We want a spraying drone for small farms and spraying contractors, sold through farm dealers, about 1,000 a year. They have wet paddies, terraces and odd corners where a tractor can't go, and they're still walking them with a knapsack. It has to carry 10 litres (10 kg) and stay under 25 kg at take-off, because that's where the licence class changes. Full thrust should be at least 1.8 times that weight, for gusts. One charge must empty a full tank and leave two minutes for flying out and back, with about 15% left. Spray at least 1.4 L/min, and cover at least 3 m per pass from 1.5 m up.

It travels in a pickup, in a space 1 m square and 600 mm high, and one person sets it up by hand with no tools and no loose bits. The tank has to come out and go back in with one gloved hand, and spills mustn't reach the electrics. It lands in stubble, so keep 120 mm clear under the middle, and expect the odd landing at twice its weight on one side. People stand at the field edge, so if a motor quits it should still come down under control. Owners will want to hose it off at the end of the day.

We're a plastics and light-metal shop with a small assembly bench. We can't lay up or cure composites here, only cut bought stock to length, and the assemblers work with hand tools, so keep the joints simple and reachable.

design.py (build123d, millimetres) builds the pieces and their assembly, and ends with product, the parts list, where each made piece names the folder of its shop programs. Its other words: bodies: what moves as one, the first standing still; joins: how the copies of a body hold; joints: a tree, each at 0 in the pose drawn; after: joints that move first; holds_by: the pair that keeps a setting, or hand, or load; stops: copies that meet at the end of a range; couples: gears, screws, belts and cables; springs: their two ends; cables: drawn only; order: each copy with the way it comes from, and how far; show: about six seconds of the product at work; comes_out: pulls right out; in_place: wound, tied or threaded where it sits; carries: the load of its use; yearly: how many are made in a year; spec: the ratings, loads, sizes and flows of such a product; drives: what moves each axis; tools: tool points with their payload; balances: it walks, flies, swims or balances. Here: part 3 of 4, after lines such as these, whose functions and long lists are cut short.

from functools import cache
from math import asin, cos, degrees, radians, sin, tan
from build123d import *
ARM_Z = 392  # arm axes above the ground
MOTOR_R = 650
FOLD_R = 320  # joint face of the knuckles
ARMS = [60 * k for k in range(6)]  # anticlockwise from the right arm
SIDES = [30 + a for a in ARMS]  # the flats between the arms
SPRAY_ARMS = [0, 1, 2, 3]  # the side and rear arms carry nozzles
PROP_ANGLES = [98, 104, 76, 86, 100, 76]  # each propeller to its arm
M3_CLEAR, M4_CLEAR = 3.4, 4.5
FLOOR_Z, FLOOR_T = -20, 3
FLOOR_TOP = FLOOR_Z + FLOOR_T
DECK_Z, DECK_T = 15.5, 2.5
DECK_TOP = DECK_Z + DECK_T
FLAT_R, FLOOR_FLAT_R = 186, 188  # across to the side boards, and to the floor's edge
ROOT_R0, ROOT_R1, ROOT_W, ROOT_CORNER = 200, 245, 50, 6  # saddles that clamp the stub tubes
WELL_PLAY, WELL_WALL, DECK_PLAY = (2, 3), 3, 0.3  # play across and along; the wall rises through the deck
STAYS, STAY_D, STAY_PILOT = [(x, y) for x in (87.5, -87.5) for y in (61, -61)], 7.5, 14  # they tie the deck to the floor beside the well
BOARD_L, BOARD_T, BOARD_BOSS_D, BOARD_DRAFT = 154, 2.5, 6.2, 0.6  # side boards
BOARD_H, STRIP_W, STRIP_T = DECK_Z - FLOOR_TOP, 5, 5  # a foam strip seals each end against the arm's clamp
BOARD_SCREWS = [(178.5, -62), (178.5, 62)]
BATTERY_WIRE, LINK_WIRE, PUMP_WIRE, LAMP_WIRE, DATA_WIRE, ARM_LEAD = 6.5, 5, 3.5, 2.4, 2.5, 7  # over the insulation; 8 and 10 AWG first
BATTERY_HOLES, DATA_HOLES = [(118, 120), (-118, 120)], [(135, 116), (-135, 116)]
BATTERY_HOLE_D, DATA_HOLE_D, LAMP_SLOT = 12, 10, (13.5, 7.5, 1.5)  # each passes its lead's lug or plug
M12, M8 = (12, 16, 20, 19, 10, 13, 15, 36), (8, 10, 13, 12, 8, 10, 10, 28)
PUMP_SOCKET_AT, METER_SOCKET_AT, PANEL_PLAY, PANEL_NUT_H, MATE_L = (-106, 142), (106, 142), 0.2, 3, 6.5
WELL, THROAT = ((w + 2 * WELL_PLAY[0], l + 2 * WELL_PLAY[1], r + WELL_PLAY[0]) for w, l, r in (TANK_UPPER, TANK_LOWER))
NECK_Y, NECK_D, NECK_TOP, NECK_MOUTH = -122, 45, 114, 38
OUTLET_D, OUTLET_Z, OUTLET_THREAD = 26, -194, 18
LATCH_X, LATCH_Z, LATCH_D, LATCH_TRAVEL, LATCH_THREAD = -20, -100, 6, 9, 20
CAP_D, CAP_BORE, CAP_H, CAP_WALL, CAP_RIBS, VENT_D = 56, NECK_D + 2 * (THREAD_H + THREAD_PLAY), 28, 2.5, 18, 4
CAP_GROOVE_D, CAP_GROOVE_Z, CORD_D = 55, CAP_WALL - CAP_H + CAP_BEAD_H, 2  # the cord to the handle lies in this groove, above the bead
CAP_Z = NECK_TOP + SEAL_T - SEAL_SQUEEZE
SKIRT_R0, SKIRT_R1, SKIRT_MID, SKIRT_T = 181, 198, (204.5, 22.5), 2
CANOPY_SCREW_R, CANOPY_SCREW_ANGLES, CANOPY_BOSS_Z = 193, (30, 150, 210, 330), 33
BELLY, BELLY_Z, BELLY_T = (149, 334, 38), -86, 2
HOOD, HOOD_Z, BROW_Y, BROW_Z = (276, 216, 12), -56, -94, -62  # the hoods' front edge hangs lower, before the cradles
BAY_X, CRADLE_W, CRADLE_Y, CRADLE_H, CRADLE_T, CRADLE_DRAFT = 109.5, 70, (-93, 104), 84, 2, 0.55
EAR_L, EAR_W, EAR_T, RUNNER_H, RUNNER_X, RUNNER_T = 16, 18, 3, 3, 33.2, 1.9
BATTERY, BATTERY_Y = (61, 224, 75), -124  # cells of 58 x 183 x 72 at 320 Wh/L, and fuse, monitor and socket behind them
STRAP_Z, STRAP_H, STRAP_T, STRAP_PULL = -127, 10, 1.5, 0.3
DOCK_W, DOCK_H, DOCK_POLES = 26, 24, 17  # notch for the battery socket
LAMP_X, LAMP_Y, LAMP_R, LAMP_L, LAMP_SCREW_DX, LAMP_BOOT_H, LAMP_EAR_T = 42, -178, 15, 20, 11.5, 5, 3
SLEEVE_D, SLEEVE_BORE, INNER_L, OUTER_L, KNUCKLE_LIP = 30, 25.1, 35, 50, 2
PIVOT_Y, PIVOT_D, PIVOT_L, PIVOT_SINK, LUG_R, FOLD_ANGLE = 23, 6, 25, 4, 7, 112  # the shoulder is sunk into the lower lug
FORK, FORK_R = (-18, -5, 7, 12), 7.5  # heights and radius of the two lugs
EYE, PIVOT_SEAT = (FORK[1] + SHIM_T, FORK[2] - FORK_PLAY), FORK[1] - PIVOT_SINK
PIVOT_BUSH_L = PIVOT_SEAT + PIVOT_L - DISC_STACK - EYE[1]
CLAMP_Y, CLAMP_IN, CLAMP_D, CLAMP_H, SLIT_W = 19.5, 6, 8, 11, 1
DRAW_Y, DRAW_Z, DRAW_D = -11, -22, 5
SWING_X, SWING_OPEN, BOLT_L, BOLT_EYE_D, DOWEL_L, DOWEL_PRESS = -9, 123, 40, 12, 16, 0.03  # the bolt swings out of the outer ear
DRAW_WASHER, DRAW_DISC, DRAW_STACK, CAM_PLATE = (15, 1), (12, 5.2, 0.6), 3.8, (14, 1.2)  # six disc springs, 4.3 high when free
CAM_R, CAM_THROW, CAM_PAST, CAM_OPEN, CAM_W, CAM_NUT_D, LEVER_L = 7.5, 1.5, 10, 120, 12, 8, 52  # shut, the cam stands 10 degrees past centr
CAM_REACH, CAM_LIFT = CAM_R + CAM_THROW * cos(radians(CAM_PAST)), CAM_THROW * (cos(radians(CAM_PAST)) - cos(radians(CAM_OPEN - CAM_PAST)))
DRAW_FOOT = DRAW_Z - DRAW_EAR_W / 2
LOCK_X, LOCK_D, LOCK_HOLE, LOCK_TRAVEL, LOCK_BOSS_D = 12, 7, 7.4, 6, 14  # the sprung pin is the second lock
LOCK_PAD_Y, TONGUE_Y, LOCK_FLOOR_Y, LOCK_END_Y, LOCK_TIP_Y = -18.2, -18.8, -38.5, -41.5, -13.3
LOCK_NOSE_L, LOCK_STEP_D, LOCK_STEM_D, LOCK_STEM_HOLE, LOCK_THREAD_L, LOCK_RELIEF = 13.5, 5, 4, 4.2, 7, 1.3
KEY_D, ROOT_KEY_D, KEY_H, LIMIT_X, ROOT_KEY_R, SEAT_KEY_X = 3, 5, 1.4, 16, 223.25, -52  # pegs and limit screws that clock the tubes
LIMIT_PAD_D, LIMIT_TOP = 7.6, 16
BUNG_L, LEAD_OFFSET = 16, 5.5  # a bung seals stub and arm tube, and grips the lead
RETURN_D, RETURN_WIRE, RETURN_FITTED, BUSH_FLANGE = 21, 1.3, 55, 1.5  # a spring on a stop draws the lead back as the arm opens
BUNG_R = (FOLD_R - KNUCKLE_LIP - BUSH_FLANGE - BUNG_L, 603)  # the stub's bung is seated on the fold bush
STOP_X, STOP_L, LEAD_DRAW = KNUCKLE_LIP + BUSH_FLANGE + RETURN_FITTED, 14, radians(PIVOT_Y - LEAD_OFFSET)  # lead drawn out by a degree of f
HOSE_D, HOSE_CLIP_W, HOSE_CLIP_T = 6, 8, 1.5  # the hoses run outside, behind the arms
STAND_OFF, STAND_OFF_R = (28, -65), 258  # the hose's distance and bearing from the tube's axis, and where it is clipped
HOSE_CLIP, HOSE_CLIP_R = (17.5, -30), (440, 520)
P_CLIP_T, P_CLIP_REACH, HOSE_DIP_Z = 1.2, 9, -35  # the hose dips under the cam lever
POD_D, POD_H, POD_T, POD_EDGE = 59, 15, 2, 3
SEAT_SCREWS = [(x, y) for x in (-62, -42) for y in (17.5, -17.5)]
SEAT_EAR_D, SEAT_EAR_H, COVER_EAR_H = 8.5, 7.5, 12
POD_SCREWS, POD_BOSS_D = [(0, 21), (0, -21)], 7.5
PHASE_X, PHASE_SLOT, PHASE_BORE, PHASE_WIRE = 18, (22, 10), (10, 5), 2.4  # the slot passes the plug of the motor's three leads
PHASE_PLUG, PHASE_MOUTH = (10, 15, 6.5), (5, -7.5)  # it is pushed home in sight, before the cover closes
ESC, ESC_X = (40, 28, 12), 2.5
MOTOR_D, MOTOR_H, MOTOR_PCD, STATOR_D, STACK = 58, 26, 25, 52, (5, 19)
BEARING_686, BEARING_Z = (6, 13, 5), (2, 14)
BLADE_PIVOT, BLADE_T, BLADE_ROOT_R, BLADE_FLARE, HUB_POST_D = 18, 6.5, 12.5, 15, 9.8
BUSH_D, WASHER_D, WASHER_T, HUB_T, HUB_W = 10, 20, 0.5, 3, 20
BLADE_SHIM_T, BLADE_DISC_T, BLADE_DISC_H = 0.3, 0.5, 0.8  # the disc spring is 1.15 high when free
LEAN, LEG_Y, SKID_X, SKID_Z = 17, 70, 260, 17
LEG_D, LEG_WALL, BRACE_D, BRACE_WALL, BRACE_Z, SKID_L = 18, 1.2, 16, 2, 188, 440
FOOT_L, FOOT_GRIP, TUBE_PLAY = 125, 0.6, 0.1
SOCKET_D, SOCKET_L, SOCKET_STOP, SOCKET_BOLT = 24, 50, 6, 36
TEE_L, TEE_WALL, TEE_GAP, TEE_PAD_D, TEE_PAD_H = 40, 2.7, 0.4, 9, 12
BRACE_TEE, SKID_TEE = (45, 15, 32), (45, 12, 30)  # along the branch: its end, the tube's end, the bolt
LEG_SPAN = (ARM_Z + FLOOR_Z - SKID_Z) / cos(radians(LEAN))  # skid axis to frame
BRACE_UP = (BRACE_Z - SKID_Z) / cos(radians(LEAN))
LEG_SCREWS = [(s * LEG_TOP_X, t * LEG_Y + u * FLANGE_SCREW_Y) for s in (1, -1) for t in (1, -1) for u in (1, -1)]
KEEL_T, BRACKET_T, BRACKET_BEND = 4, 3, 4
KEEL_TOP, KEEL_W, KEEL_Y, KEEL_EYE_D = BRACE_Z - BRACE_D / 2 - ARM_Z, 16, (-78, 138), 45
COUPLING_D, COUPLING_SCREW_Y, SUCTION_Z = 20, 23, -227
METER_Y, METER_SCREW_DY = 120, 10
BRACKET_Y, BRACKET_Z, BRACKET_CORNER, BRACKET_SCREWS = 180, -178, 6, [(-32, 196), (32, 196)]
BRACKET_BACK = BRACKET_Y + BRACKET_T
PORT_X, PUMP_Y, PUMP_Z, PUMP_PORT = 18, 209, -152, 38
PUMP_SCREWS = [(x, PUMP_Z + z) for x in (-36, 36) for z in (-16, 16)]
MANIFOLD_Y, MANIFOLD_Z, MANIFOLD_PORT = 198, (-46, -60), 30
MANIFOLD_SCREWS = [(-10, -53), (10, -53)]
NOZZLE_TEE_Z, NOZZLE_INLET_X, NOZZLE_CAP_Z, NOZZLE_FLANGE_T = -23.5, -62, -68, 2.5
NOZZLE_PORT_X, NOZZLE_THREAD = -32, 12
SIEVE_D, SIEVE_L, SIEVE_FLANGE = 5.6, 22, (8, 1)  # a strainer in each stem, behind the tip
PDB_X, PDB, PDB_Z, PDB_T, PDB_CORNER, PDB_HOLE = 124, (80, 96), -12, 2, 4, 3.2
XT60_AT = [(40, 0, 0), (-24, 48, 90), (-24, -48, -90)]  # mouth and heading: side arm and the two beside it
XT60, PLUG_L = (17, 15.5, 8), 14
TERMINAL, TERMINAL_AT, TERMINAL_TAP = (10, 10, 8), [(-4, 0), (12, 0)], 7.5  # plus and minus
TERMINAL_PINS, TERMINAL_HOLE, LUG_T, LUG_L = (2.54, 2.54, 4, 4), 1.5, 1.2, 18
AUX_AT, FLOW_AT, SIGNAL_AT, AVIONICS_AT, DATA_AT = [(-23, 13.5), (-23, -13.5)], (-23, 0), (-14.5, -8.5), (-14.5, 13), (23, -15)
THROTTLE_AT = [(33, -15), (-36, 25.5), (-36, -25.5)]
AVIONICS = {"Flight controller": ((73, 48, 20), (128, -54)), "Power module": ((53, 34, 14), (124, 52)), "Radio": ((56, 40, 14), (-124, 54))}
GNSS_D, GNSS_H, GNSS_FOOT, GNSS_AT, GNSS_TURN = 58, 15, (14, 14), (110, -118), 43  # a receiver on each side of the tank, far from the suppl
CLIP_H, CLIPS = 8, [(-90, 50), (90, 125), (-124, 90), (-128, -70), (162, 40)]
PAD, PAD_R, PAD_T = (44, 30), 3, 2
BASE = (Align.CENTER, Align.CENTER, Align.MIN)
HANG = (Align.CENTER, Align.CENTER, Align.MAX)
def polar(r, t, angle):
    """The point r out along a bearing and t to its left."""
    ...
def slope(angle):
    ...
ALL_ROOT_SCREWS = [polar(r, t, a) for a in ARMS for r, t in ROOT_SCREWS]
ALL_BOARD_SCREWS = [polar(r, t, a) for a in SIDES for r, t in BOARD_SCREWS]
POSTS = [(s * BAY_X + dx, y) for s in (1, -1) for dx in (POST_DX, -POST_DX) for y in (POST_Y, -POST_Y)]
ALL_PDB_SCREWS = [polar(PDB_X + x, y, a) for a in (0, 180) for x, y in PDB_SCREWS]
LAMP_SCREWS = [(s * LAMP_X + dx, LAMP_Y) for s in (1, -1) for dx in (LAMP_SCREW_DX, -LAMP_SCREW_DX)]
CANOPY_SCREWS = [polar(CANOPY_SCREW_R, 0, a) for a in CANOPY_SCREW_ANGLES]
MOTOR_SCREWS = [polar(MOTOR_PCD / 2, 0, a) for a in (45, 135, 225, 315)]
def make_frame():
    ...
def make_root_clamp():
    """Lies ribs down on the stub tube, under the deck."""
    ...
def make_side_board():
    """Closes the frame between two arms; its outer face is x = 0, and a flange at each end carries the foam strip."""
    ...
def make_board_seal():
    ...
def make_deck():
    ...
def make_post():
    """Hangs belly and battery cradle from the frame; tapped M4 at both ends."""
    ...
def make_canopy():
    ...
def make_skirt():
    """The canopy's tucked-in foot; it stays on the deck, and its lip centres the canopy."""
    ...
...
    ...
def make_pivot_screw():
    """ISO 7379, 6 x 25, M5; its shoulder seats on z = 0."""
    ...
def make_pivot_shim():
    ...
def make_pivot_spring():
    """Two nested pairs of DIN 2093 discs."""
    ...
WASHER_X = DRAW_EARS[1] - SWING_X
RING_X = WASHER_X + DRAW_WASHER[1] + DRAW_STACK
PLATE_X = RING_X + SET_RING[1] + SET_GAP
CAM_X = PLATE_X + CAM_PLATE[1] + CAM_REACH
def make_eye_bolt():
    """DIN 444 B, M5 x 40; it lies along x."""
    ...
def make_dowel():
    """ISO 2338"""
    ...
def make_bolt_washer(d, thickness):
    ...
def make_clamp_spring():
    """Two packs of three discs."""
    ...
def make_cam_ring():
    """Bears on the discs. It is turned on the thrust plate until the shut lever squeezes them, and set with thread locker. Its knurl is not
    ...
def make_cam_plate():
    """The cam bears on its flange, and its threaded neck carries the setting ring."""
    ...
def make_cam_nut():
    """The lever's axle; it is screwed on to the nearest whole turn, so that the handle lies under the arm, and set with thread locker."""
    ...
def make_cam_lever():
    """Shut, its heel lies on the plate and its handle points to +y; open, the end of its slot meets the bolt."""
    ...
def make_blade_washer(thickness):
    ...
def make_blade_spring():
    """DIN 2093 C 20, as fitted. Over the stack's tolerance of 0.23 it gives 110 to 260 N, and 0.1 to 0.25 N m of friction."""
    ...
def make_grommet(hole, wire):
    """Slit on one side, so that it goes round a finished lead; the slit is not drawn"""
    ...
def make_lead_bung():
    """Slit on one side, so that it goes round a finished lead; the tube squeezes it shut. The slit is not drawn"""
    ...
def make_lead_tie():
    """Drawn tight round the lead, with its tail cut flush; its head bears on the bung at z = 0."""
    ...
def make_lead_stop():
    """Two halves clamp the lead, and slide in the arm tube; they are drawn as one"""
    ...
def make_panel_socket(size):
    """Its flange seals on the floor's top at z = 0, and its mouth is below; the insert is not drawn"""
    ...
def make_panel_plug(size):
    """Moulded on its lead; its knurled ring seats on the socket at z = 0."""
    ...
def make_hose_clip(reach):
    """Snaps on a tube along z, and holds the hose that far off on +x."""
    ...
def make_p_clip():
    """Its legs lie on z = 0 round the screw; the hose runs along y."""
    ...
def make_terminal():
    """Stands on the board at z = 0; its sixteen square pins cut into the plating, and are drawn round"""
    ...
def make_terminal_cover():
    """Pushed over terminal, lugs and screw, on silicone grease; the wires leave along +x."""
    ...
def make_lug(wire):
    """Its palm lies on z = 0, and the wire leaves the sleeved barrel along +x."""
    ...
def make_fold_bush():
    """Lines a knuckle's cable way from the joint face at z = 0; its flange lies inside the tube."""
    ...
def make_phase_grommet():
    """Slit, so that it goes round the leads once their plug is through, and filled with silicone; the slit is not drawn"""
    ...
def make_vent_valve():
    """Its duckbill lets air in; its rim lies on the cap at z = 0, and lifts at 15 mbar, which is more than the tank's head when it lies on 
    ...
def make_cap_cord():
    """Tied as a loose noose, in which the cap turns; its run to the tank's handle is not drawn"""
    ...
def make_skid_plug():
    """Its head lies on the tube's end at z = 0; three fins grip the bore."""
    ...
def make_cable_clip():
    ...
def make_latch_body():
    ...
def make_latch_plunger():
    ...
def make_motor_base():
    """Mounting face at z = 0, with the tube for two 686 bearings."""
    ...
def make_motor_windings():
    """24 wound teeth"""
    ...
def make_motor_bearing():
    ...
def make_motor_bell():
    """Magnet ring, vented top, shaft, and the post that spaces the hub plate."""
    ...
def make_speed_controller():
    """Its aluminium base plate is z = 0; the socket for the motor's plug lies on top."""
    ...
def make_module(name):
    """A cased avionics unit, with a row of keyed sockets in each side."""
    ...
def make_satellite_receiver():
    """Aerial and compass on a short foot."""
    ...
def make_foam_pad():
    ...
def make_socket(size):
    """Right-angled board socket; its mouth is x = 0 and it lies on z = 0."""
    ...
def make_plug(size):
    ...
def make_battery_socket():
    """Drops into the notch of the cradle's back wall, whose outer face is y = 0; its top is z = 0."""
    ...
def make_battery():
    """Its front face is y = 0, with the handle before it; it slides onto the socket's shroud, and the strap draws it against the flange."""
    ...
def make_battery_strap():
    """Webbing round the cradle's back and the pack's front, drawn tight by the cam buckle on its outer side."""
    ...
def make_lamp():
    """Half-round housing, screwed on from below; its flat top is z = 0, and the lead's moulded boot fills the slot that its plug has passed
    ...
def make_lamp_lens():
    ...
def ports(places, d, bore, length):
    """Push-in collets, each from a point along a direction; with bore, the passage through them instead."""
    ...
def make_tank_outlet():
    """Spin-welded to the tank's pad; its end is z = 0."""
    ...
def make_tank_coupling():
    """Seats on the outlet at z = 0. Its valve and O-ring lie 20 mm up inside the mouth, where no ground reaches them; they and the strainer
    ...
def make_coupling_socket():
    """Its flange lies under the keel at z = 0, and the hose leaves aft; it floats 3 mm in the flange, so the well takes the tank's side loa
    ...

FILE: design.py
@cache
def make_flow_meter():
    low = SUCTION_Z - KEEL_TOP + KEEL_T
    ends = [((0, 0, low), (0, s, 0)) for s in (1, -1)]
    with BuildPart() as meter:
        Box(18, 30, 19, align=HANG)
        fillet(meter.edges().filter_by(Axis.Z), 4)
        add(ports(ends, 13, 0, 28))
        add(ports(ends, 13, 6, 28), mode=Mode.SUBTRACT)
        with Locations((0, METER_SCREW_DY), (0, -METER_SCREW_DY)):
            Cylinder(1.5, 6, align=HANG, mode=Mode.SUBTRACT)
    return meter.part


@cache
def make_pump_body():
    """123 long, and 76 high over its ports; the shaft lies along x through the origin, the foot toward -y."""
    foot = BRACKET_BACK - PUMP_Y
    ends = [((PORT_X, 0, s * 14), (0, 0, s)) for s in (1, -1)]
    with BuildPart() as pump:
        with Locations((-31, 0, 0)):
            Cylinder(23, 62, rotation=(0, 90, 0))  # motor
        with Locations((31, 0, 0)):
            Box(60, 48, 48)  # crank case and valve head
        fillet(pump.edges().filter_by(Axis.X).filter_by(lambda e: abs(e.length - 60) < 0.1), 8)
        Cylinder(20, 4, rotation=(0, 90, 0))
        with Locations((44, 24, 0)):
            Cylinder(8, 14, rotation=(90, 0, 0))  # the bypass valve's cap
        with Locations((0, foot, 0)):
            Box(86, 8, 44, align=(Align.CENTER, Align.MIN, Align.CENTER))
        add(ports(ends, 14, 0, PUMP_PORT - 14))
        add(ports(ends, 14, 6, PUMP_PORT - 14), mode=Mode.SUBTRACT)
        with Locations((PORT_X, 0, 0)):
            Cylinder(10, 32, mode=Mode.SUBTRACT)  # diaphragm chamber
        with BuildSketch():
            Polygon((-62, 0), (4, 0), (4, 8), (-6, 8), (-6, 3.03), (-14, 3.03), (-14, 13), (-48, 13), (-48, 3.03), (-62, 3.03), align=None)
        revolve(axis=Axis.X, mode=Mode.SUBTRACT)
        with Locations(*[Location((x, foot, z - PUMP_Z), (-90, 0, 0)) for x, z in PUMP_SCREWS]):
            Cylinder(2, 7.5, align=BASE, mode=Mode.SUBTRACT)
    return pump.part


@cache
def make_pump_rotor():
    """Shaft, magnet rotor and the eccentric that works the diaphragm."""
    with BuildPart() as rotor:
        with BuildSketch():
            Polygon((-61, 0), (0, 0), (0, 3), (-14.1, 3), (-14.1, 12.5), (-47.9, 12.5), (-47.9, 3), (-61, 3), align=None)
        revolve(axis=Axis.X)
        with Locations((-1, 1.5, 0)):
            Cylinder(6, 8, rotation=(0, 90, 0))
    return rotor.part


MANIFOLD_INLET_Z = -76


@cache
def make_manifold():
    """One 8 mm inlet below and two 6 mm outlets to each side."""
    outlets = [((0, 0, z), (s, 0, 0)) for s in (1, -1) for z in MANIFOLD_Z]
    inlet = [((PORT_X, 0, MANIFOLD_Z[0]), (0, 0, -1))]
    with BuildPart() as block:
        with Locations((0, BRACKET_BACK - MANIFOLD_Y, sum(MANIFOLD_Z) / 2)):
            Box(52, 23, 30, align=(Align.CENTER, Align.MIN, Align.CENTER))
        add([ports(outlets, 11, 0, MANIFOLD_PORT), ports(inlet, 13, 0, MANIFOLD_Z[0] - MANIFOLD_INLET_Z)])
        add([ports(outlets, 11, 4, MANIFOLD_PORT), ports(inlet, 13, 6, MANIFOLD_Z[0] - MANIFOLD_INLET_Z)], mode=Mode.SUBTRACT)
        with Locations(*[Location((x, BRACKET_BACK - MANIFOLD_Y, z), (-90, 0, 0)) for x, z in MANIFOLD_SCREWS]):
            Cylinder(1.5, 8, align=BASE, mode=Mode.SUBTRACT)
    return block.part


@cache
def make_nozzle_body():
    """Flange, inlet tee, stem and slanted anti-drip valve, about the motor's axis."""
    with BuildPart() as body:
        with BuildSketch(Plane.XY.offset(-POD_H)):
            SlotOverall(2 * POD_SCREWS[0][1] + 10, 14, rotation=90)
            with Locations(*POD_SCREWS):
                Circle(M3_CLEAR / 2, mode=Mode.SUBTRACT)
        extrude(amount=-NOZZLE_FLANGE_T)
        with Locations((0, 0, -POD_H)):
            Cylinder(6, -POD_H - NOZZLE_CAP_Z + NOZZLE_THREAD, align=HANG)
        with Locations((-7, 0, NOZZLE_TEE_Z)):
            Cylinder(4.5, 50, rotation=(0, 90, 0))
        with Locations(Plane((0, 0, -38), z_dir=(-cos(radians(35)), 0, -sin(radians(35))))):
            Cylinder(5.6, 22, align=BASE)
            with Locations((0, 0, 31)):
                Cylinder(9.5, 20)
        fillet(body.edges().filter_by(GeomType.CIRCLE).filter_by(lambda e: abs(e.radius - 9.5) < 0.01), 3)
        add(ports([((0, 0, NOZZLE_TEE_Z), (-1, 0, 0))], 0, 3.6, 40), mode=Mode.SUBTRACT)
        add(ports([((0, 0, NOZZLE_TEE_Z + 2), (0, 0, -1))], 0, 4, 60), mode=Mode.SUBTRACT)
        add(ports([((NOZZLE_PORT_X, 0, NOZZLE_TEE_Z), (1, 0, 0))], 0, 6, 7), mode=Mode.SUBTRACT)
        with Locations((0, 0, NOZZLE_CAP_Z - NOZZLE_THREAD)):  # room for the strainer
            Cylinder(SIEVE_D / 2 + 0.7, SIEVE_L + 2, align=BASE, mode=Mode.SUBTRACT)
            Cylinder(SIEVE_FLANGE[0] / 2 + 0.05, SIEVE_FLANGE[1], align=BASE, mode=Mode.SUBTRACT)
    return body.part


@cache
def make_nozzle_strainer():
    """The tip holds it by its flange; the mesh over its windows and its end is not drawn"""
    with BuildPart() as strainer:
        Cylinder(SIEVE_FLANGE[0] / 2, SIEVE_FLANGE[1], align=BASE)
        Cylinder(SIEVE_D / 2, SIEVE_L, align=BASE)
        Cylinder(2, SIEVE_L, align=BASE, mode=Mode.SUBTRACT)
        with Locations((0, 0, SIEVE_L / 2)):
            Box(2 * SIEVE_D, 3, SIEVE_L - 5, mode=Mode.SUBTRACT)
    return strainer.part


@cache
def make_nozzle_inlet():
    with BuildPart() as fitting:
        with BuildSketch(Plane.YZ.offset(NOZZLE_PORT_X)):
            with Locations((0, NOZZLE_TEE_Z)):
                RegularPolygon(5, 6, major_radius=False)
        extrude(amount=-8)
        mouth, length = [((NOZZLE_INLET_X, 0, NOZZLE_TEE_Z), (1, 0, 0))], NOZZLE_PORT_X - NOZZLE_INLET_X
        add([ports(mouth, 9.6, 0, length), ports(mouth, 6, 0, length + 5)])
        add(ports(mouth, 6, 3.6, length + 5), mode=Mode.SUBTRACT)
    return fitting.part


@cache
def make_nozzle_cap():
    """Wing cap that screws onto the stem and holds the tip by its flange."""
    with BuildPart() as cap:
        with BuildSketch(Plane.XZ):
            Polygon((6, 0), (6, -NOZZLE_THREAD - 2), (4.55, -NOZZLE_THREAD - 2), (4.55, -20), (7, -20), (10, -15), (10, -4), (7.5, 0), align=None)
        revolve(axis=Axis.Z)
        with BuildSketch(Plane.XZ):
            with Locations((11, -10), (-11, -10)):
                RectangleRounded(8, 10, 3)
        extrude(amount=1.5, both=True)
    return cap.part


@cache
def make_nozzle_tip():
    with BuildPart() as tip:
        with BuildSketch(Plane.XZ):
            Polygon((1.5, 0), (1.5, -12.5), (0, -12.5), (0, -14), (3, -14), (4.5, -8), (4.5, -2), (5.9, -2), (5.9, 0), align=None)
        revolve(axis=Axis.Z)
        with Locations((0, 0, -14)):
            Box(10, 0.8, 2, align=BASE, mode=Mode.SUBTRACT)
    return tip.part


# ---------------------------------------------------------------- places

HUB = Pos(0, 0, ARM_Z)
FLIP, ALONG_X, TO_FRONT, TO_BACK = Rot(180, 0, 0), Rot(0, 90, 0), Rot(90, 0, 0), Rot(-90, 0, 0)
ARM = [HUB * Rot(0, 0, a) for a in ARMS]
FOLD = [arm * Pos(FOLD_R, 0, 0) for arm in ARM]
LOCK = [fold * Pos(LOCK_X, LOCK_TIP_Y, 0) * TO_FRONT for fold in FOLD]
PIVOT = [fold * Pos(0, PIVOT_Y, 0) for fold in FOLD]
SWING = [fold * Pos(SWING_X, DRAW_Y, DRAW_Z) for fold in FOLD]
SEAT = [arm * Pos(MOTOR_R, 0, 0) for arm in ARM]
MOTOR = [seat * Pos(0, 0, POD_H) for seat in SEAT]
ROTOR = [motor * Rot(0, 0, a) for motor, a in zip(MOTOR, PROP_ANGLES)]
BLADE = [[rotor * Rot(0, 0, a) * Pos(BLADE_PIVOT, 0, MOTOR_H) for a in (0, 180)] for rotor in ROTOR]
NOZZLE = [SEAT[k] for k in SPRAY_ARMS]
GEAR = [Rot(0, 0, a) * Pos(SKID_X, 0, SKID_Z) * Rot(0, -LEAN, 0) for a in (0, 180)]  # z runs up the legs
LEG = [Pos(0, y, 0) * gear for gear in GEAR for y in (-LEG_Y, LEG_Y)]
SOCKET = [leg * Pos(0, 0, LEG_SPAN) for leg in LEG]
BRACE_JOINT = [leg * Pos(0, 0, BRACE_UP) * Plane((0, 0, 0), x_dir=(0, 0, -1), z_dir=(0, 1, 0)).location for leg in LEG]
SKID_JOINT = [leg * Plane((0, 0, 0), x_dir=(0, 1, 0), z_dir=(1, 0, 0)).location for leg in LEG]
GEAR_BOLT = ([(socket * Pos(0, 0, -SOCKET_BOLT) * TO_FRONT, SOCKET_PAD + 0.05) for socket in SOCKET]
             + [(joint * Pos(*p), TEE_PAD_H) for joint in BRACE_JOINT for p in ((0, 0), polar(BRACE_TEE[2], 0, 90 + LEAN))]
             + [(joint * Pos(*p), TEE_PAD_H) for joint in SKID_JOINT for p in ((0, 0), (0, SKID_TEE[2]))])
BAY = [HUB * Pos(s * BAY_X, 0, HOOD_Z) for s in (1, -1)]
PDB_AT = [HUB * Rot(0, 0, a) * Pos(PDB_X, 0, PDB_Z) for a in (0, 180)]
XT60_PLACES = [board * Pos(x, y, PDB_T) * Rot(0, 0, a) for board in PDB_AT for x, y, a in XT60_AT]
TERMINALS = [board * Pos(x, y, PDB_T) for board in PDB_AT for x, y in TERMINAL_AT]
LUGS = [Pos(p.position) * Pos(0, 0, TERMINAL[2] + LUG_T) * Rot(0, 0, 90) for p in TERMINALS]  # on the link's lug; the wires leave aft
PACK_POLES = (0, 3)  # the right board's plus and the left board's minus take the packs' wires
PUMP_SOCKET, METER_SOCKET = (HUB * Pos(*at, FLOOR_TOP) for at in (PUMP_SOCKET_AT, METER_SOCKET_AT))
SIDE = [HUB * Rot(0, 0, a) * Pos(FLAT_R, 0, FLOOR_TOP) for a in SIDES]
BOARD_ENDS = [Pos(0, s * (BOARD_L - BOARD_H * slope(BOARD_DRAFT)) / 2, BOARD_H / 2) * Rot(s * (BOARD_DRAFT - 90), 0, 0) for s in (1, -1)]
P_CLIPS = {1: SIDES[0], 4: SIDES[2]}  # the side board screws that hold a hose, and their bearing
LAMP = [HUB * Pos(s * LAMP_X, LAMP_Y, FLOOR_Z) for s in (1, -1)]
KEEL = HUB * Pos(0, 0, KEEL_TOP - KEEL_T)
LATCH = HUB * Pos(LATCH_X, BRACKET_BACK, LATCH_Z) * TO_BACK
PUMP = HUB * Pos(0, PUMP_Y, PUMP_Z)
CAP = HUB * Pos(0, NECK_Y, CAP_Z)
MODULE = {name: HUB * Pos(*at, DECK_TOP) for name, (_, at) in AVIONICS.items()}
GNSS = [HUB * Pos(s * GNSS_AT[0], GNSS_AT[1], DECK_TOP) * Rot(0, 0, s * GNSS_TURN) for s in (1, -1)]


def on_hub(places, z, turn=Location()):
    return [HUB * Pos(x, y, z) * turn for x, y in places]


def on_tube(arm, r, bearing):
    """z runs out along the arm, and x points to that bearing: 0 is the pivot's side, -90 is down."""
    return arm * Plane((r, 0, 0), x_dir=(0, *polar(1, 0, bearing)), z_dir=(1, 0, 0)).location


if __name__ == "__main__":
    assembly = Compound(children=[
        HUB * make_frame(),  # Centre frame-1
        *[p * make_grommet(BATTERY_HOLE_D, BATTERY_WIRE) for p in on_hub(BATTERY_HOLES, FLOOR_TOP)],  # Grommet

        *[p * make_grommet(DATA_HOLE_D, DATA_WIRE) for p in on_hub(DATA_HOLES, FLOOR_TOP)],  # Small grommet
        PUMP_SOCKET * make_panel_socket(M12),  # Pump socket-1
        PUMP_SOCKET * Pos(0, 0, -FLOOR_T) * FLIP * make_nut(M12[1], M12[3], PANEL_NUT_H),  # Pump socket nut-1
        PUMP_SOCKET * Pos(0, 0, -M12[4]) * make_panel_plug(M12),  # Pump plug-1
        METER_SOCKET * make_panel_socket(M8),  # Meter socket-1
        METER_SOCKET * Pos(0, 0, -FLOOR_T) * FLIP * make_nut(M8[1], M8[3], PANEL_NUT_H),  # Meter socket nut-1
        METER_SOCKET * Pos(0, 0, -M8[4]) * make_panel_plug(M8),  # Meter plug-1
        *[p * make_side_board() for p in SIDE],  # Side board
        *[p * end * make_board_seal() for p in SIDE for end in BOARD_ENDS],  # Board seal
        *[HUB * Pos(*ALL_BOARD_SCREWS[i], FLOOR_Z) * Rot(0, 0, a) * FLIP * make_p_clip() for i, a in P_CLIPS.items()],  # P-clip
        *[p * Pos(0, 0, 2 * P_CLIP_T * (i in P_CLIPS)) * make_tapping_screw(2.9, 13) for i, p in enumerate(on_hub(ALL_BOARD_SCREWS, FLOOR_Z, FLIP))],  # Side board screw
        *[arm * Pos(ROOT_R0, 0, DECK_Z) * FLIP * make_root_clamp() for arm in ARM],  # Root clamp
        HUB * Pos(0, 0, DECK_Z) * make_deck(),  # Deck plate-1
        *[p * make_clinch_nut() for p in on_hub(ALL_ROOT_SCREWS, DECK_TOP)],  # Deck nut
        *[p * make_root_screw() for p in on_hub(ALL_ROOT_SCREWS, FLOOR_Z, FLIP)],  # Root screw
        *[p * make_tapping_screw(2.9, 13) for p in on_hub(STAYS, DECK_TOP)],  # Deck screw
        HUB * make_skirt(),  # Canopy skirt-1
        *[p * make_tapping_screw(2.9, 13) for p in on_hub(ALL_BOARD_SCREWS, DECK_TOP + SKIRT_T)],  # Skirt screw
        HUB * Pos(0, 0, DECK_TOP) * make_well_gasket(),  # Well gasket-1
        HUB * make_canopy(),  # Canopy-1
        *[p * make_tapping_screw(2.9, 13) for p in on_hub(CANOPY_SCREWS, CANOPY_BOSS_Z - SKIRT_T, FLIP)],  # Canopy screw
        *[p * make_post() for p in on_hub(POSTS, HOOD_Z + BELLY_T)],  # Post
        *[p * make_button_screw(4, 8) for p in on_hub(POSTS + LEG_SCREWS, FLOOR_TOP)],  # Floor screw
        HUB * make_belly(),  # Belly-1
        *[bay * make_cradle() for bay in BAY],  # Battery cradle
        *[p * make_button_screw(4, 12) for p in on_hub(POSTS, HOOD_Z - EAR_T, FLIP)],  # Cradle screw
        *[bay * Pos(0, CRADLE_Y[1], 0) * make_battery_socket() for bay in BAY],  # Battery socket
        *[bay * Pos(0, BATTERY_Y, CRADLE_T - CRADLE_H) * make_battery() for bay in BAY],  # Battery
        *[bay * Pos(0, 0, STRAP_Z + STRAP_H / 2 - HOOD_Z) * Rot(0, a, 0) * make_battery_strap() for bay, a in zip(BAY, (0, 180))],  # Battery strap
        *[p * make_lamp() for p in LAMP],  # Work light
        *[p * make_lamp_lens() for p in LAMP],  # Work light lens
        *[p * make_tapping_screw(2.9, 9.5) for p in on_hub(LAMP_SCREWS, FLOOR_Z - LAMP_EAR_T, FLIP)],  # Light screw
        *[p * make_distribution_board() for p in PDB_AT],  # Distribution board
        *[p * make_tapping_screw(2.9, 9.5) for p in on_hub(ALL_PDB_SCREWS, PDB_Z + PDB_T)],  # Board screw
        *[p * make_socket(XT60) for p in XT60_PLACES],  # Arm socket
        *[p * make_plug(XT60) for p in XT60_PLACES],  # Arm plug
        *[p * make_terminal() for p in TERMINALS],  # Terminal
        *[p * FLIP * make_lug(LINK_WIRE) for p in LUGS],  # Link lug
        *[LUGS[i] * make_lug(BATTERY_WIRE) for i in PACK_POLES],  # Battery lug
        *[p * Pos(0, 0, LUG_T * (i in PACK_POLES)) * make_button_screw(5, 8) for i, p in enumerate(LUGS)],  # Terminal screw
        *[p * Pos(0, 0, -TERMINAL[2] - LUG_T) * make_terminal_cover() for p in LUGS],  # Terminal cover
        *[p * make_foam_pad() for p in [*MODULE.values(), *GNSS]],  # Foam pad
        MODULE["Flight controller"] * Pos(0, 0, PAD_T) * make_module("Flight controller"),  # Flight controller-1
        MODULE["Power module"] * Pos(0, 0, PAD_T) * make_module("Power module"),  # Power module-1
        MODULE["Radio"] * Pos(0, 0, PAD_T) * make_module("Radio"),  # Radio-1
        *[p * Pos(0, 0, PAD_T) * make_satellite_receiver() for p in GNSS],  # Satellite receiver
        *[p * make_cable_clip() for p in on_hub(CLIPS, DECK_TOP)],  # Cable clip
        *[p * make_leg_socket() for p in SOCKET],  # Leg socket
        *[p * Pos(0, 0, SKID_TEE[1]) * make_leg() for p in LEG],  # Leg
        *[p * make_brace_tee_left() for p in BRACE_JOINT],  # Brace tee left
        *[p * Rot(0, 180, 0) * make_brace_tee_right() for p in BRACE_JOINT],  # Brace tee right
        *[Pos(-BRACE_L / 2, y, BRACE_Z) * ALONG_X * make_brace() for y in (-LEG_Y, LEG_Y)],  # Brace
        *[p * Rot(0, a, 0) * make_skid_tee_half() for p in SKID_JOINT for a in (0, 180)],  # Skid tee half
        *[p * Pos(0, -SKID_L / 2, 0) * TO_BACK * make_skid() for p in GEAR],  # Skid
        *[Pos(s * SKID_X, y, SKID_Z) * TO_BACK * make_skid_sleeve() for s in (1, -1) for y in (-SKID_L / 2, SKID_L / 2 - FOOT_L)],  # Skid sleeve
        *[Pos(s * SKID_X, t * SKID_L / 2, SKID_Z) * turn * make_skid_plug() for s in (1, -1) for t, turn in ((-1, TO_FRONT), (1, TO_BACK))],  # Skid plug
        *[p * Pos(0, 0, h) * make_button_screw(3, 30) for p, h in GEAR_BOLT],  # Gear bolt
        *[p * Pos(0, 0, -h) * FLIP * make_nut(3, 5.5, 2.4, 1.6) for p, h in GEAR_BOLT],  # Gear nut
        KEEL * make_keel(),  # Keel-1
        *[KEEL * Pos(x, y, KEEL_T + BRACE_D) * make_button_screw(3, 25) for x, y in KEEL_SCREWS[:2]],  # Keel bolt
        *[KEEL * Pos(x, y) * FLIP * make_nut(3, 5.5, 2.4, 1.6) for x, y in KEEL_SCREWS[:2]],  # Keel nut
        KEEL * make_coupling_socket(),  # Coupling socket-1
        KEEL * Pos(0, METER_Y, 0) * make_flow_meter(),  # Flow meter-1
        *[KEEL * Pos(x, y, KEEL_T) * make_button_screw(3, 8) for x, y in KEEL_SCREWS[2:]],  # Keel screw
        HUB * make_pump_bracket(),  # Pump bracket-1
        *[p * make_clinch_nut() for p in on_hub(BRACKET_SCREWS, FLOOR_Z - BRACKET_T, FLIP)],  # Clinch nut
        *[p * make_button_screw(4, 10) for p in on_hub(BRACKET_SCREWS, FLOOR_TOP)],  # Bracket screw
        PUMP * make_pump_body(),  # Pump body-1
        PUMP * make_pump_rotor(),  # Pump rotor-1
        *[HUB * Pos(x, BRACKET_Y, z) * TO_FRONT * make_button_screw(4, 8) for x, z in PUMP_SCREWS],  # Pump screw
        HUB * Pos(0, MANIFOLD_Y, 0) * make_manifold(),  # Manifold-1
        *[HUB * Pos(x, BRACKET_Y, z) * TO_FRONT * make_button_screw(3, 8) for x, z in MANIFOLD_SCREWS],  # Manifold screw
        LATCH * make_latch_body(),  # Tank latch body-1
        LATCH * make_latch_plunger(),  # Tank latch pin-1
        LATCH * Pos(0, 0, -BRACKET_T) * FLIP * make_nut(12, 18, 6),  # Tank latch nut-1
        HUB * make_tank(),  # Tank-1
        HUB * Pos(0, 0, OUTLET_Z) * make_tank_outlet(),  # Tank outlet-1
        HUB * Pos(0, 0, OUTLET_Z) * make_tank_coupling(),  # Tank coupling-1
        CAP * make_cap(),  # Filler cap-1
        CAP * make_cap_seal(),  # Cap seal-1
        CAP * Pos(0, 0, CAP_WALL) * make_vent_valve(),  # Vent valve-1
        CAP * Pos(0, 0, CAP_GROOVE_Z) * make_cap_cord(),  # Cap cord-1
        *[arm * Pos(STUB_START, 0, 0) * ALONG_X * make_stub_tube() for arm in ARM],  # Stub tube
        *[p * make_inner_knuckle() for p in FOLD],  # Inner knuckle
        *[p * make_outer_knuckle() for p in FOLD],  # Outer knuckle
        *[p * Pos(x, CLAMP_Y, CLAMP_H / 2) * make_cap_screw(3, 10) for p in FOLD for x in (CLAMP_IN - INNER_L, OUTER_L - CLAMP_IN)],  # Knuckle screw
        *[p * Pos(x, 0, LIMIT_TOP) * make_button_screw(3, 5) for p in FOLD for x in (-LIMIT_X, LIMIT_X)],  # Limit screw
        *[p * Rot(0, a, 0) * make_fold_bush() for p in FOLD for a in (-90, 90)],  # Fold bush
        *[p * Pos(0, 0, FORK[1]) * make_pivot_shim() for p in PIVOT],  # Pivot shim
        *[p * Pos(0, 0, EYE[1]) * make_pivot_bush() for p in PIVOT],  # Pivot bush
        *[p * Pos(0, 0, EYE[1] + PIVOT_BUSH_L) * make_pivot_spring() for p in PIVOT],  # Pivot spring
        *[p * Pos(0, 0, PIVOT_SEAT) * make_pivot_screw() for p in PIVOT],  # Pivot screw
        *[p * make_eye_bolt() for p in SWING],  # Eye bolt
        *[p * Pos(0, 0, DRAW_FOOT - DRAW_Z) * make_dowel() for p in SWING],  # Eye bolt pin
        *[p * Pos(WASHER_X, 0, 0) * ALONG_X * make_bolt_washer(*DRAW_WASHER) for p in SWING],  # Clamp washer
        *[p * Pos(RING_X - DRAW_STACK, 0, 0) * ALONG_X * make_clamp_spring() for p in SWING],  # Clamp spring
        *[p * Pos(RING_X, 0, 0) * ALONG_X * make_cam_ring() for p in SWING],  # Cam ring
        *[p * Pos(PLATE_X, 0, 0) * ALONG_X * make_cam_plate() for p in SWING],  # Cam plate
        *[p * Pos(CAM_X, 0, 0) * make_cam_nut() for p in SWING],  # Cam nut
        *[p * Pos(CAM_X, 0, 0) * make_cam_lever() for p in SWING],  # Cam lever
        *[p * make_lock_pin() for p in LOCK],  # Lock pin
        *[p * Pos(0, 0, LOCK_NOSE_L) * make_lock_spring() for p in LOCK],  # Lock spring
        *[p * Pos(0, 0, LOCK_STEM_END) * make_lock_knob() for p in LOCK],  # Lock knob
        *[arm * Pos(ARM_START, 0, 0) * ALONG_X * make_arm_tube() for arm in ARM],  # Arm tube
        *[p * Pos(STOP_X - RETURN_FITTED, 0, 0) * ALONG_X * make_lead_spring() for p in FOLD],  # Lead spring
        *[p * Pos(STOP_X, 0, 0) * ALONG_X * make_lead_stop() for p in FOLD],  # Lead stop
        *[on_tube(arm, r, bearing) * make_lead_bung() for arm in ARM for r, bearing in zip(BUNG_R, (0, -90))],  # Lead bung
        *[on_tube(arm, BUNG_R[0], 0) * Pos(LEAD_OFFSET, 0, 0) * Rot(0, 0, -45) * make_lead_tie() for arm in ARM],  # Lead tie
        *[on_tube(ARM[k], STAND_OFF_R, STAND_OFF[1]) * make_hose_clip(STAND_OFF[0]) for k in SPRAY_ARMS],  # Hose stand-off
        *[on_tube(ARM[k], r, HOSE_CLIP[1]) * make_hose_clip(HOSE_CLIP[0]) for k in SPRAY_ARMS for r in HOSE_CLIP_R],  # Hose clip
        *[p * make_motor_seat() for p in SEAT],  # Motor seat
        *[p * FLIP * make_seat_cover() for p in SEAT],  # Seat cover
        *[p * Pos(x, y, SEAT_EAR_H) * make_cap_screw(3, 12) for p in SEAT for x, y in SEAT_SCREWS],  # Seat screw
        *[p * Pos(x, y, -POD_H - NOZZLE_FLANGE_T * (k in SPRAY_ARMS)) * FLIP * make_button_screw(3, 25) for k, p in enumerate(SEAT) for x, y in POD_SCREWS],  # Pod screw
        *[p * Pos(ESC_X, 0, POD_T - POD_H) * make_speed_controller() for p in SEAT],  # Speed controller
        *[p * Pos(*PHASE_MOUTH, POD_T - POD_H + ESC[2]) * Rot(0, 0, 180) * make_plug(PHASE_PLUG) for p in SEAT],  # Phase plug
        *[p * Pos(PHASE_X, 0, -POD_T) * make_phase_grommet() for p in MOTOR],  # Phase grommet
        *[p * make_motor_base() for p in MOTOR],  # Motor base
        *[p * make_motor_windings() for p in MOTOR],  # Motor windings
        *[p * Pos(0, 0, z) * make_motor_bearing() for p in MOTOR for z in BEARING_Z],  # Motor bearing
        *[p * make_motor_bell() for p in ROTOR],  # Motor bell
        *[p * Pos(x, y, -POD_T) * FLIP * make_cap_screw(3, 8) for p in MOTOR for x, y in MOTOR_SCREWS],  # Motor screw
        *[p * Pos(0, 0, BLADE_Z) * make_blade_ccw() for pair in BLADE[0::2] for p in pair],  # Blade CCW
        *[p * Pos(0, 0, BLADE_Z) * make_blade_cw() for pair in BLADE[1::2] for p in pair],  # Blade CW
        *[p * make_blade_bush() for pair in BLADE for p in pair],  # Blade bush
        *[p * Pos(0, 0, z) * make_blade_washer(WASHER_T) for pair in BLADE for p in pair for z in (0, SHIM_Z - WASHER_T)],  # Friction washer
        *[p * Pos(0, 0, SHIM_Z) * make_blade_washer(BLADE_SHIM_T) for pair in BLADE for p in pair],  # Blade shim
        *[p * Pos(0, 0, SHIM_Z + BLADE_SHIM_T) * make_blade_spring() for pair in BLADE for p in pair],  # Blade spring
        *[p * Pos(0, 0, MOTOR_H + BUSH_L) * make_hub_plate() for p in ROTOR],  # Hub plate
        *[p * Pos(0, 0, BUSH_L + HUB_T) * make_button_screw(4, 18) for pair in BLADE for p in pair],  # Blade screw
        *[p * make_nozzle_body() for p in NOZZLE],  # Nozzle body
        *[p * make_nozzle_inlet() for p in NOZZLE],  # Nozzle inlet
        *[p * Pos(0, 0, NOZZLE_CAP_Z - NOZZLE_THREAD) * make_nozzle_strainer() for p in NOZZLE],  # Nozzle strainer
        *[p * Pos(0, 0, NOZZLE_CAP_Z) * make_nozzle_cap() for p in NOZZLE],  # Nozzle cap
        *[p * Pos(0, 0, NOZZLE_CAP_Z - NOZZLE_THREAD) * make_nozzle_tip() for p in NOZZLE],  # Nozzle tip
    ])


# ---------------------------------------------------------------- product

UP, DOWN, AFT, FORE = [0, 0, 1], [0, 0, -1], [0, 1, 0], [0, -1, 0]


def copies(name, count, group=0):
    """The names of one group of count copies."""
    return [f"{name}-{group * count + i + 1}" for i in range(count)]


def of(k, *names):
    """Arm k's copies: a name, or (name, how many each arm has)."""
    return [c for n in names for c in (copies(n, 1, k) if isinstance(n, str) else copies(*n, k))]


def point(place, *p):
    return [round(v, 3) for v in (place * Pos(*p)).position]


def way(place, *v):
    return [round(c, 5) for c in (place * Pos(*v)).position - place.position]


def put(names, direction, travel, **more):
    return {"put": [names] if isinstance(names, str) else names, "from": direction, "travel": travel, **more}


def made(folder, material, finish, **more):
    return {"folder": folder, "material": material, "finish": finish, **more}


def unit(name, material, finish, grams, **more):
    return {"bought": name, "material": material, "finish": finish, "grams": grams, **more}


def thread(d, pitch, start, end, male=False):
    return {"male": male, "d": d, "pitch": pitch, "from": list(start), "to": list(end)}


def connector(name, size, rating, grams):
    """A sealed socket in the floor, its nut and its plug."""
    mate, panel, _, _, front = size[:5]
    pitch, span = 1.5 if panel > 12 else 1, lambda low, high: ((0, 0, low), (0, 0, high))
    return {f"{name} socket": unit(f"rear-mounted panel socket M{mate}, {rating}, IP67, with lead", "brass, nickel-plated", "nickel", grams[0],
                                   threads=[thread(panel, pitch, *span(-1, -front), True), thread(mate, 1, *span(-front, MATE_L + 1 - front))]),
            f"{name} socket nut": unit(f"lock nut M{panel}x{pitch}", "brass, nickel-plated", "nickel", grams[1], threads=[thread(panel, pitch, *span(0, PANEL_NUT_H))]),
            f"{name} plug": unit(f"moulded cable plug M{mate}, {rating}, IP67", "TPU and brass", BLACK, grams[2], threads=[thread(mate, 1, *span(0, MATE_L), True)])}


def along_inlet(length):
    return [(NOZZLE_PORT_X + x, 0, NOZZLE_TEE_Z) for x in (0, length)]


def blades(k):
    return copies("Blade CW" if k % 2 else "Blade CCW", 2, k // 2)


def nozzle(k):
    return of(k, "Nozzle body", "Nozzle inlet", "Nozzle strainer", "Nozzle cap", "Nozzle tip") if k in SPRAY_ARMS else []


def hose_clips(k):
    return of(k, ("Hose clip", 2)) if k in SPRAY_ARMS else []


def either_side(k, outer, *names):
    """Arm k's copies of pieces that stand on both sides of the fold."""
    return [copies(name, 2, k)[outer] for name in names]


def folded(k, angle=0):
    """Arm k with its clamp undone and swung out, its lock drawn and its blades laid back along it."""
    n = k % 6 + 1
    return {f"clamp {n}": CAM_OPEN, f"plate {n}": CAM_LIFT, f"bolt {n}": SWING_OPEN, f"lock {n}": LOCK_TRAVEL, f"rotor {n}": 90 - PROP_ANGLES[n - 1], f"blade {n}a": 80, f"blade {n}b": -80,
            **({f"fold {n}": angle} if angle else {})}


def arm_steps(k):
    out, left, right = way(ARM[k], 1, 0, 0), way(ARM[k], 0, 1, 0), way(ARM[k], 0, -1, 0)
    inward, drawn = way(ARM[k], -1, 0, 0), way(ARM[k], 0, -LOCK_TRAVEL, 0)
    return [
        {"group": f"seat {k + 1}", "steps": [
            {"put": of(k, "Motor seat")}, put(of(k, "Phase grommet"), DOWN, 20),
            put(of(k, "Motor base", "Motor windings", ("Motor bearing", 2), "Motor bell"), UP, 30),
            put(of(k, ("Motor screw", 4)), DOWN, 30)]},
        {"group": f"cover {k + 1}", "steps": [{"put": of(k, "Seat cover")}, put(of(k, "Speed controller"), UP, 30), put(of(k, "Phase plug"), inward, 10)]},
        {"group": f"clamp {k + 1}", "steps": [
            {"put": of(k, "Eye bolt")}, put(of(k, "Clamp washer"), out, 25), put(of(k, "Clamp spring"), out, 25), put(of(k, "Cam ring", "Cam plate", "Cam nut", "Cam lever"), out, 25)]},
        {"group": f"arm {k + 1}", "steps": [
            {"put": of(k, "Inner knuckle")},
            put(of(k, "Lock spring"), left, 80), put(of(k, "Lock pin"), left, 90), put(of(k, "Lock knob"), right, 20),
            put(of(k, "Pivot shim"), out, 20), put(of(k, "Outer knuckle"), out, 40, aside={c: drawn for c in of(k, "Lock pin", "Lock knob")}),
            put(of(k, "Pivot bush"), UP, 15), put(of(k, "Pivot spring"), UP, 15), put(of(k, "Pivot screw"), UP, 45),
            put(f"@clamp {k + 1}", right, 80), put(of(k, "Eye bolt pin"), DOWN, 20),
            put(either_side(k, 0, "Fold bush"), inward, 50), put(either_side(k, 1, "Fold bush"), out, 60),
            put(of(k, "Arm tube"), out, 60), put(either_side(k, 1, "Limit screw", "Knuckle screw"), UP, 25),
            put(of(k, "Lead spring"), out, 305), put(of(k, "Lead stop"), out, 250), put(either_side(k, 1, "Lead bung"), out, 25),
            put(f"@seat {k + 1}", UP, 40), put(f"@cover {k + 1}", DOWN, 40),
            put(of(k, ("Seat screw", 4)), UP, 30), *([put(nozzle(k), DOWN, 30)] if nozzle(k) else []), put(of(k, ("Pod screw", 2)), DOWN, 40)]},
        put(of(k, "Lead tie"), out, 40), put(either_side(k, 0, "Lead bung"), out, 30), put(f"@arm {k + 1}", out, 60), put(either_side(k, 0, "Limit screw", "Knuckle screw"), UP, 25),
        *([put(of(k, "Hose stand-off"), way(on_tube(ARM[k], 0, STAND_OFF[1]), 1, 0, 0), 30), put(hose_clips(k), way(on_tube(ARM[k], 0, HOSE_CLIP[1]), 1, 0, 0), 30)] if nozzle(k) else [])]


def side_boards(*numbers):
    """Each has its two foam strips stuck on first."""
    return [step for i in numbers for step in (
        {"group": f"side {i + 1}", "steps": [{"put": of(i, "Side board")}, *[put(c, way(SIDE[i] * end, 0, 0, 1), 10) for c, end in zip(copies("Board seal", 2, i), BOARD_ENDS)]]},
        put(f"@side {i + 1}", way(SIDE[i], 1, 0, 0), 30))]


def panel_steps(name):
    return [put(f"{name} socket-1", UP, 25), put(f"{name} socket nut-1", DOWN, 15)]


def plug_steps(side):
    """A board's three arm plugs come in through the two open sides beside it."""
    entries = [way(PDB_AT[side], *polar(120, 0, bearing), 0) for bearing in (90, SIDES[0], -SIDES[0])]
    return [{"put": [plug], "path": [way(socket, 10, 0, 0), entry]} for plug, socket, entry in zip(copies("Arm plug", 3, side), XT60_PLACES[3 * side:], entries)]


def bolted(numbers):
    return [step for i in numbers for step in (put(f"Gear bolt-{i + 1}", way(GEAR_BOLT[i][0], 0, 0, 1), 35), put(f"Gear nut-{i + 1}", way(GEAR_BOLT[i][0], 0, 0, -1), 10))]


def tee_steps(halves, joint, first_bolt):
    return [put(halves[0], way(joint, 0, 0, 1), 20), put(halves[1], way(joint, 0, 0, -1), 20), *bolted([first_bolt, first_bolt + 1])]


def gear_steps():
    steps = [step for i, leg in enumerate(LEG) for step in (put(f"Leg-{i + 1}", way(leg, 0, 0, -1), 60), *bolted([i]))]
    for j in (0, 1):  # the front and the rear brace
        steps += [put(f"Brace-{j + 1}", DOWN, 40), *[step for i in (j, j + 2) for step in tee_steps(of(i, "Brace tee left", "Brace tee right"), BRACE_JOINT[i], 4 + 2 * i)]]
    for j in (0, 1):  # the right and the left skid
        steps += [put(f"Skid-{j + 1}", DOWN, 40), *[step for i in (2 * j, 2 * j + 1) for step in tee_steps(of(i, ("Skid tee half", 2)), SKID_JOINT[i], 12 + 2 * i)],
                  put(f"Skid sleeve-{2 * j + 1}", FORE, 135), put(f"Skid sleeve-{2 * j + 2}", AFT, 135),
                  put(f"Skid plug-{2 * j + 1}", FORE, 20), put(f"Skid plug-{2 * j + 2}", AFT, 20)]
    return steps


def bends(d, corners):
    """Points and directions round those corners, bent at a good three diameters."""
    corners = [Vector(c) for c in corners]
    runs = [(b - a).normalized() for a, b in zip(corners, corners[1:])]
    marks = [(corners[0], runs[0])]
    for corner, before, after in zip(corners[1:], runs, runs[1:]):
        back = 3.15 * d * slope(before.get_angle(after) / 2)
        if back < 2:
            marks.append((corner, (before + after).normalized()))
        else:
            marks += [(corner - before * back, before), (corner + after * back, after)]
    return [*marks, (corners[-1], runs[-1])]

def slack(k):
    """Between stop and bung the lead's cores lie loose in their braid, and wind along the tube's wall. They hold 42 mm, of which folding draws out 34."""
    marks = []
    for quarter in range(1, SLACK_QUARTERS):
        t, z = polar(SLACK_R if quarter > 1 else LEAD_OFFSET, 0, -90 * quarter)
        at, heading = in_arm(k, (SLACK_START + quarter * SLACK_PITCH / 4, t, z), (SLACK_PITCH / radians(360), z, -t))
        marks.append((Vector(at), Vector(heading).normalized()))
    return marks


def lay(d, finish, marks, arm=None):
    """A lead or hose; past the fold it moves with its arm."""
    def body(p):
        if arm is None or p.length <= FOLD_R:
            return "frame"
        return f"lead {arm + 1}" if (p - in_arm(arm, (FOLD_R + STOP_X, 0, 0))[0]).length < STOP_L + 0.1 else f"arm {arm + 1}"

    return {"d": d, "finish": finish, "through": [[body(p), point(HUB, *p), [round(c, 4) for c in t]] for p, t in marks]}


def cable(d, finish, corners, arm=None):
    return lay(d, finish, bends(d, corners), arm)


def in_arm(k, *points):
    return [(*polar(r, t, ARMS[k]), z) for r, t, z in points]


def on_board(side, at, z):
    x, y = tuple(at)[:2]
    return (*polar(PDB_X + x, y, 180 * side), z)


LEAD_Z, BOARD_TOP, DECK_RUN, LINK_Z = 4.5, PDB_Z + PDB_T, DECK_TOP + CLIP_H, (-10, -4.8)  # heights at which the cables run
SLACK_START, SLACK_R, SLACK_PITCH, SLACK_QUARTERS = FOLD_R + STOP_X + STOP_L + 4, 7.3, 63, 13
PHASE_Z, PHASE_PITCH, PHASE_BACK, PHASE_SIDE = 8, 3, -21, 12.6  # the phases' loop over the controller
PLUG_ARMS = [(0, 1, 5), (3, 4, 2)]  # the arms that each board feeds


def arm_cables(side, slot):
    """Power and throttle from a board to one arm's speed controller, and the motor's three phases, whose loop lets the cover open 50 mm. The lead crosses the fold on the pivot's side."""
    k, (x, y, heading) = PLUG_ARMS[side][slot], XT60_AT[slot]
    plug = lambda out, z=BOARD_TOP + XT60[2] / 2: on_board(side, Vector(x, y) + polar(PLUG_L + out, 0, heading), z)
    if slot == 0:
        start = [plug(0), plug(7), *in_arm(k, (208, 0, -4))]
    else:
        start = [plug(0), plug(10), (*polar(84, heading / 90 * 106, 180 * side), LEAD_Z), *in_arm(k, (168, 0, LEAD_Z), (230, 0, LEAD_Z))]
    inner = start + in_arm(k, *[(r, LEAD_OFFSET, 0) for r in (BUNG_R[0] - 20, BUNG_R[0], BUNG_R[0] + BUNG_L, FOLD_R + KNUCKLE_LIP + BUSH_FLANGE)])
    stop = in_arm(k, (FOLD_R + STOP_X, 0, 0), (FOLD_R + STOP_X + STOP_L, 0, 0))
    outer = in_arm(k, *[(r, 0, -LEAD_OFFSET) for r in (BUNG_R[1], BUNG_R[1] + BUNG_L, MOTOR_R + ESC_X - ESC[0] / 2)])
    throttle = [on_board(side, THROTTLE_AT[slot], z) for z in (BOARD_TOP, 7)] + [plug(-4, 7), plug(-4, BOARD_TOP + XT60[2])]
    low, (mouth, centre) = POD_T - POD_H + ESC[2] + PHASE_PLUG[2] / 2, PHASE_MOUTH
    phases = [in_arm(k, *[(MOTOR_R + x, y, z) for x, y, z in ((PHASE_X, t, POD_H + STACK[0]), (PHASE_X, t, PHASE_Z), (0, PHASE_SIDE + t, PHASE_Z), (PHASE_BACK - t, PHASE_SIDE + t, PHASE_Z),
                                                              (PHASE_BACK - t, centre - t, low), (mouth - PLUG_L, centre - t, low))]) for t in (-PHASE_PITCH, 0, PHASE_PITCH)]
    lead = lay(ARM_LEAD, "black rubber", bends(ARM_LEAD, inner) + bends(ARM_LEAD, stop) + slack(k) + bends(ARM_LEAD, outer), k)
    return [lead, cable(2, "white plastic", throttle), *(cable(PHASE_WIRE, "black rubber", p, k) for p in phases)]


def nozzle_hose(k):
    """Under the frame and along the arm, outside all that is live. It passes under the pivot, so folding draws nothing out"""
    s, rear = (1 if k < 2 else -1), k in (1, 2)
    (t, z), beside, port = polar(STAND_OFF[0], 0, STAND_OFF[1]), polar(HOSE_CLIP[0], 0, HOSE_CLIP[1]), MANIFOLD_Z[not rear]
    start = [(s * MANIFOLD_PORT, MANIFOLD_Y, port), (s * (MANIFOLD_PORT + 12), MANIFOLD_Y, port)]
    if rear:
        start += in_arm(k, ((MANIFOLD_Y - t * cos(radians(ARMS[k]))) / sin(radians(ARMS[k])), t, z))
    else:
        (r, along), clip_z = BOARD_SCREWS[1], FLOOR_Z - HOSE_D / 2 - P_CLIP_T - 0.1
        edge = [(*polar(r + P_CLIP_REACH + out, u, SIDES[0]), h) for out, u, h in ((0, along + 50, z - 16), (0, along + 12, clip_z), (0, along - 12, clip_z), (6, 0, z), (0, -along, z))]
        start += [(s * x, y, h) for x, y, h in edge] + in_arm(k, (210 if s > 0 else 224, t, z))
    inner = start + in_arm(k, (STAND_OFF_R + 18, t, z))
    outer = in_arm(k, (FOLD_R + 25, PIVOT_Y, HOSE_DIP_Z), (FOLD_R + 76, PIVOT_Y, HOSE_DIP_Z), (HOSE_CLIP_R[0] - 14, *beside), (HOSE_CLIP_R[1] + 14, *beside),
                   (MOTOR_R + NOZZLE_INLET_X - 18, 0, NOZZLE_TEE_Z), (MOTOR_R + NOZZLE_INLET_X, 0, NOZZLE_TEE_Z))
    return lay(HOSE_D, "clear", bends(HOSE_D, inner) + bends(HOSE_D, outer), k)


def both(half):
    """A run on one side, and its mirror image on the other."""
    return half + [(-x, y, z) for x, y, z in half[::-1]]


def riser(side, at, z):
    return [on_board(side, at, BOARD_TOP), on_board(side, at, z)]


def supply_cables():
    """The packs' series link and the boards' two links run one above another round the tail, away from the compasses."""
    palm, (hole_x, hole_y), colours = BOARD_TOP + TERMINAL[2] + LUG_T, BATTERY_HOLES[0], ("red rubber", "black rubber")
    poles, pack_z, link_z = [PDB_X + x for x, y in TERMINAL_AT], palm + BATTERY_WIRE / 2 + 0.3, palm - LINK_WIRE / 2 - 0.3
    packs = [cable(BATTERY_WIRE, colour, [(s * hole_x, hole_y, HOOD_Z), (s * hole_x, hole_y, pack_z), (s * x, 40, pack_z), (s * x, LUG_L, pack_z)]) for s, x, colour in zip((1, -1), poles, colours)]
    links = [cable(LINK_WIRE, colour, both([(x, LUG_L, link_z), (x, 42, link_z), (114, 76, z), (74, 162, z), (40, 178, z)])) for x, z, colour in zip(poles, LINK_Z, colours)]
    inner = hole_x - DOCK_POLES
    return [*packs, *links, cable(BATTERY_WIRE, "black rubber", both([(inner, hole_y, HOOD_Z), (inner, hole_y, -28), (68, 173.5, -28)]))]


def bay_cables():
    """Lamps and the packs' data leads; pump and flow meter, above and below their sockets in the floor."""
    (data_x, data_y), wall = DATA_HOLES[0], WELL[0] / 2 + WELL_WALL + 2
    lights = [cable(LAMP_WIRE, "black rubber", [(s * LAMP_X, LAMP_Y, FLOOR_Z + LAMP_BOOT_H), (s * LAMP_X, LAMP_Y, -6), (s * 62, -169, -6), (s * wall, -146, -6), (s * wall, -60, -6), (s * wall, -22, 8),
                                                *riser(side, AUX_AT[1 - side], 8)[::-1]]) for side, s in enumerate((1, -1))]
    data = [cable(DATA_WIRE, "black rubber", [(s * 124, 112, HOOD_Z), (s * 124, 112, HOOD_Z + 8), (s * data_x, data_y, -32), (s * data_x, data_y, 12), *riser(side, DATA_AT, 12)[::-1]])
            for side, s in enumerate((1, -1))]
    inside = [cable(PUMP_WIRE, "black rubber", [*riser(side, header, 11), (x, 40, 11), (x, y, 11), (x, y, FLOOR_TOP + size[5])])
              for side, header, (x, y), size in ((1, AUX_AT[1], PUMP_SOCKET_AT, M12), (0, FLOW_AT, METER_SOCKET_AT, M8))]
    return lights + data + inside + [
        cable(PUMP_WIRE, "black rubber", [(*PUMP_SOCKET_AT, FLOOR_TOP - M12[4] - M12[7]), (*PUMP_SOCKET_AT, -100), (-84, PUMP_Y, PUMP_Z), (-62, PUMP_Y, PUMP_Z)]),
        cable(PUMP_WIRE, "black rubber", [(*METER_SOCKET_AT, FLOOR_TOP - M8[4] - M8[7]), (*METER_SOCKET_AT, -70), (56, 172, -125), (6, 172, -218), (6, METER_Y + 15, -218)])]
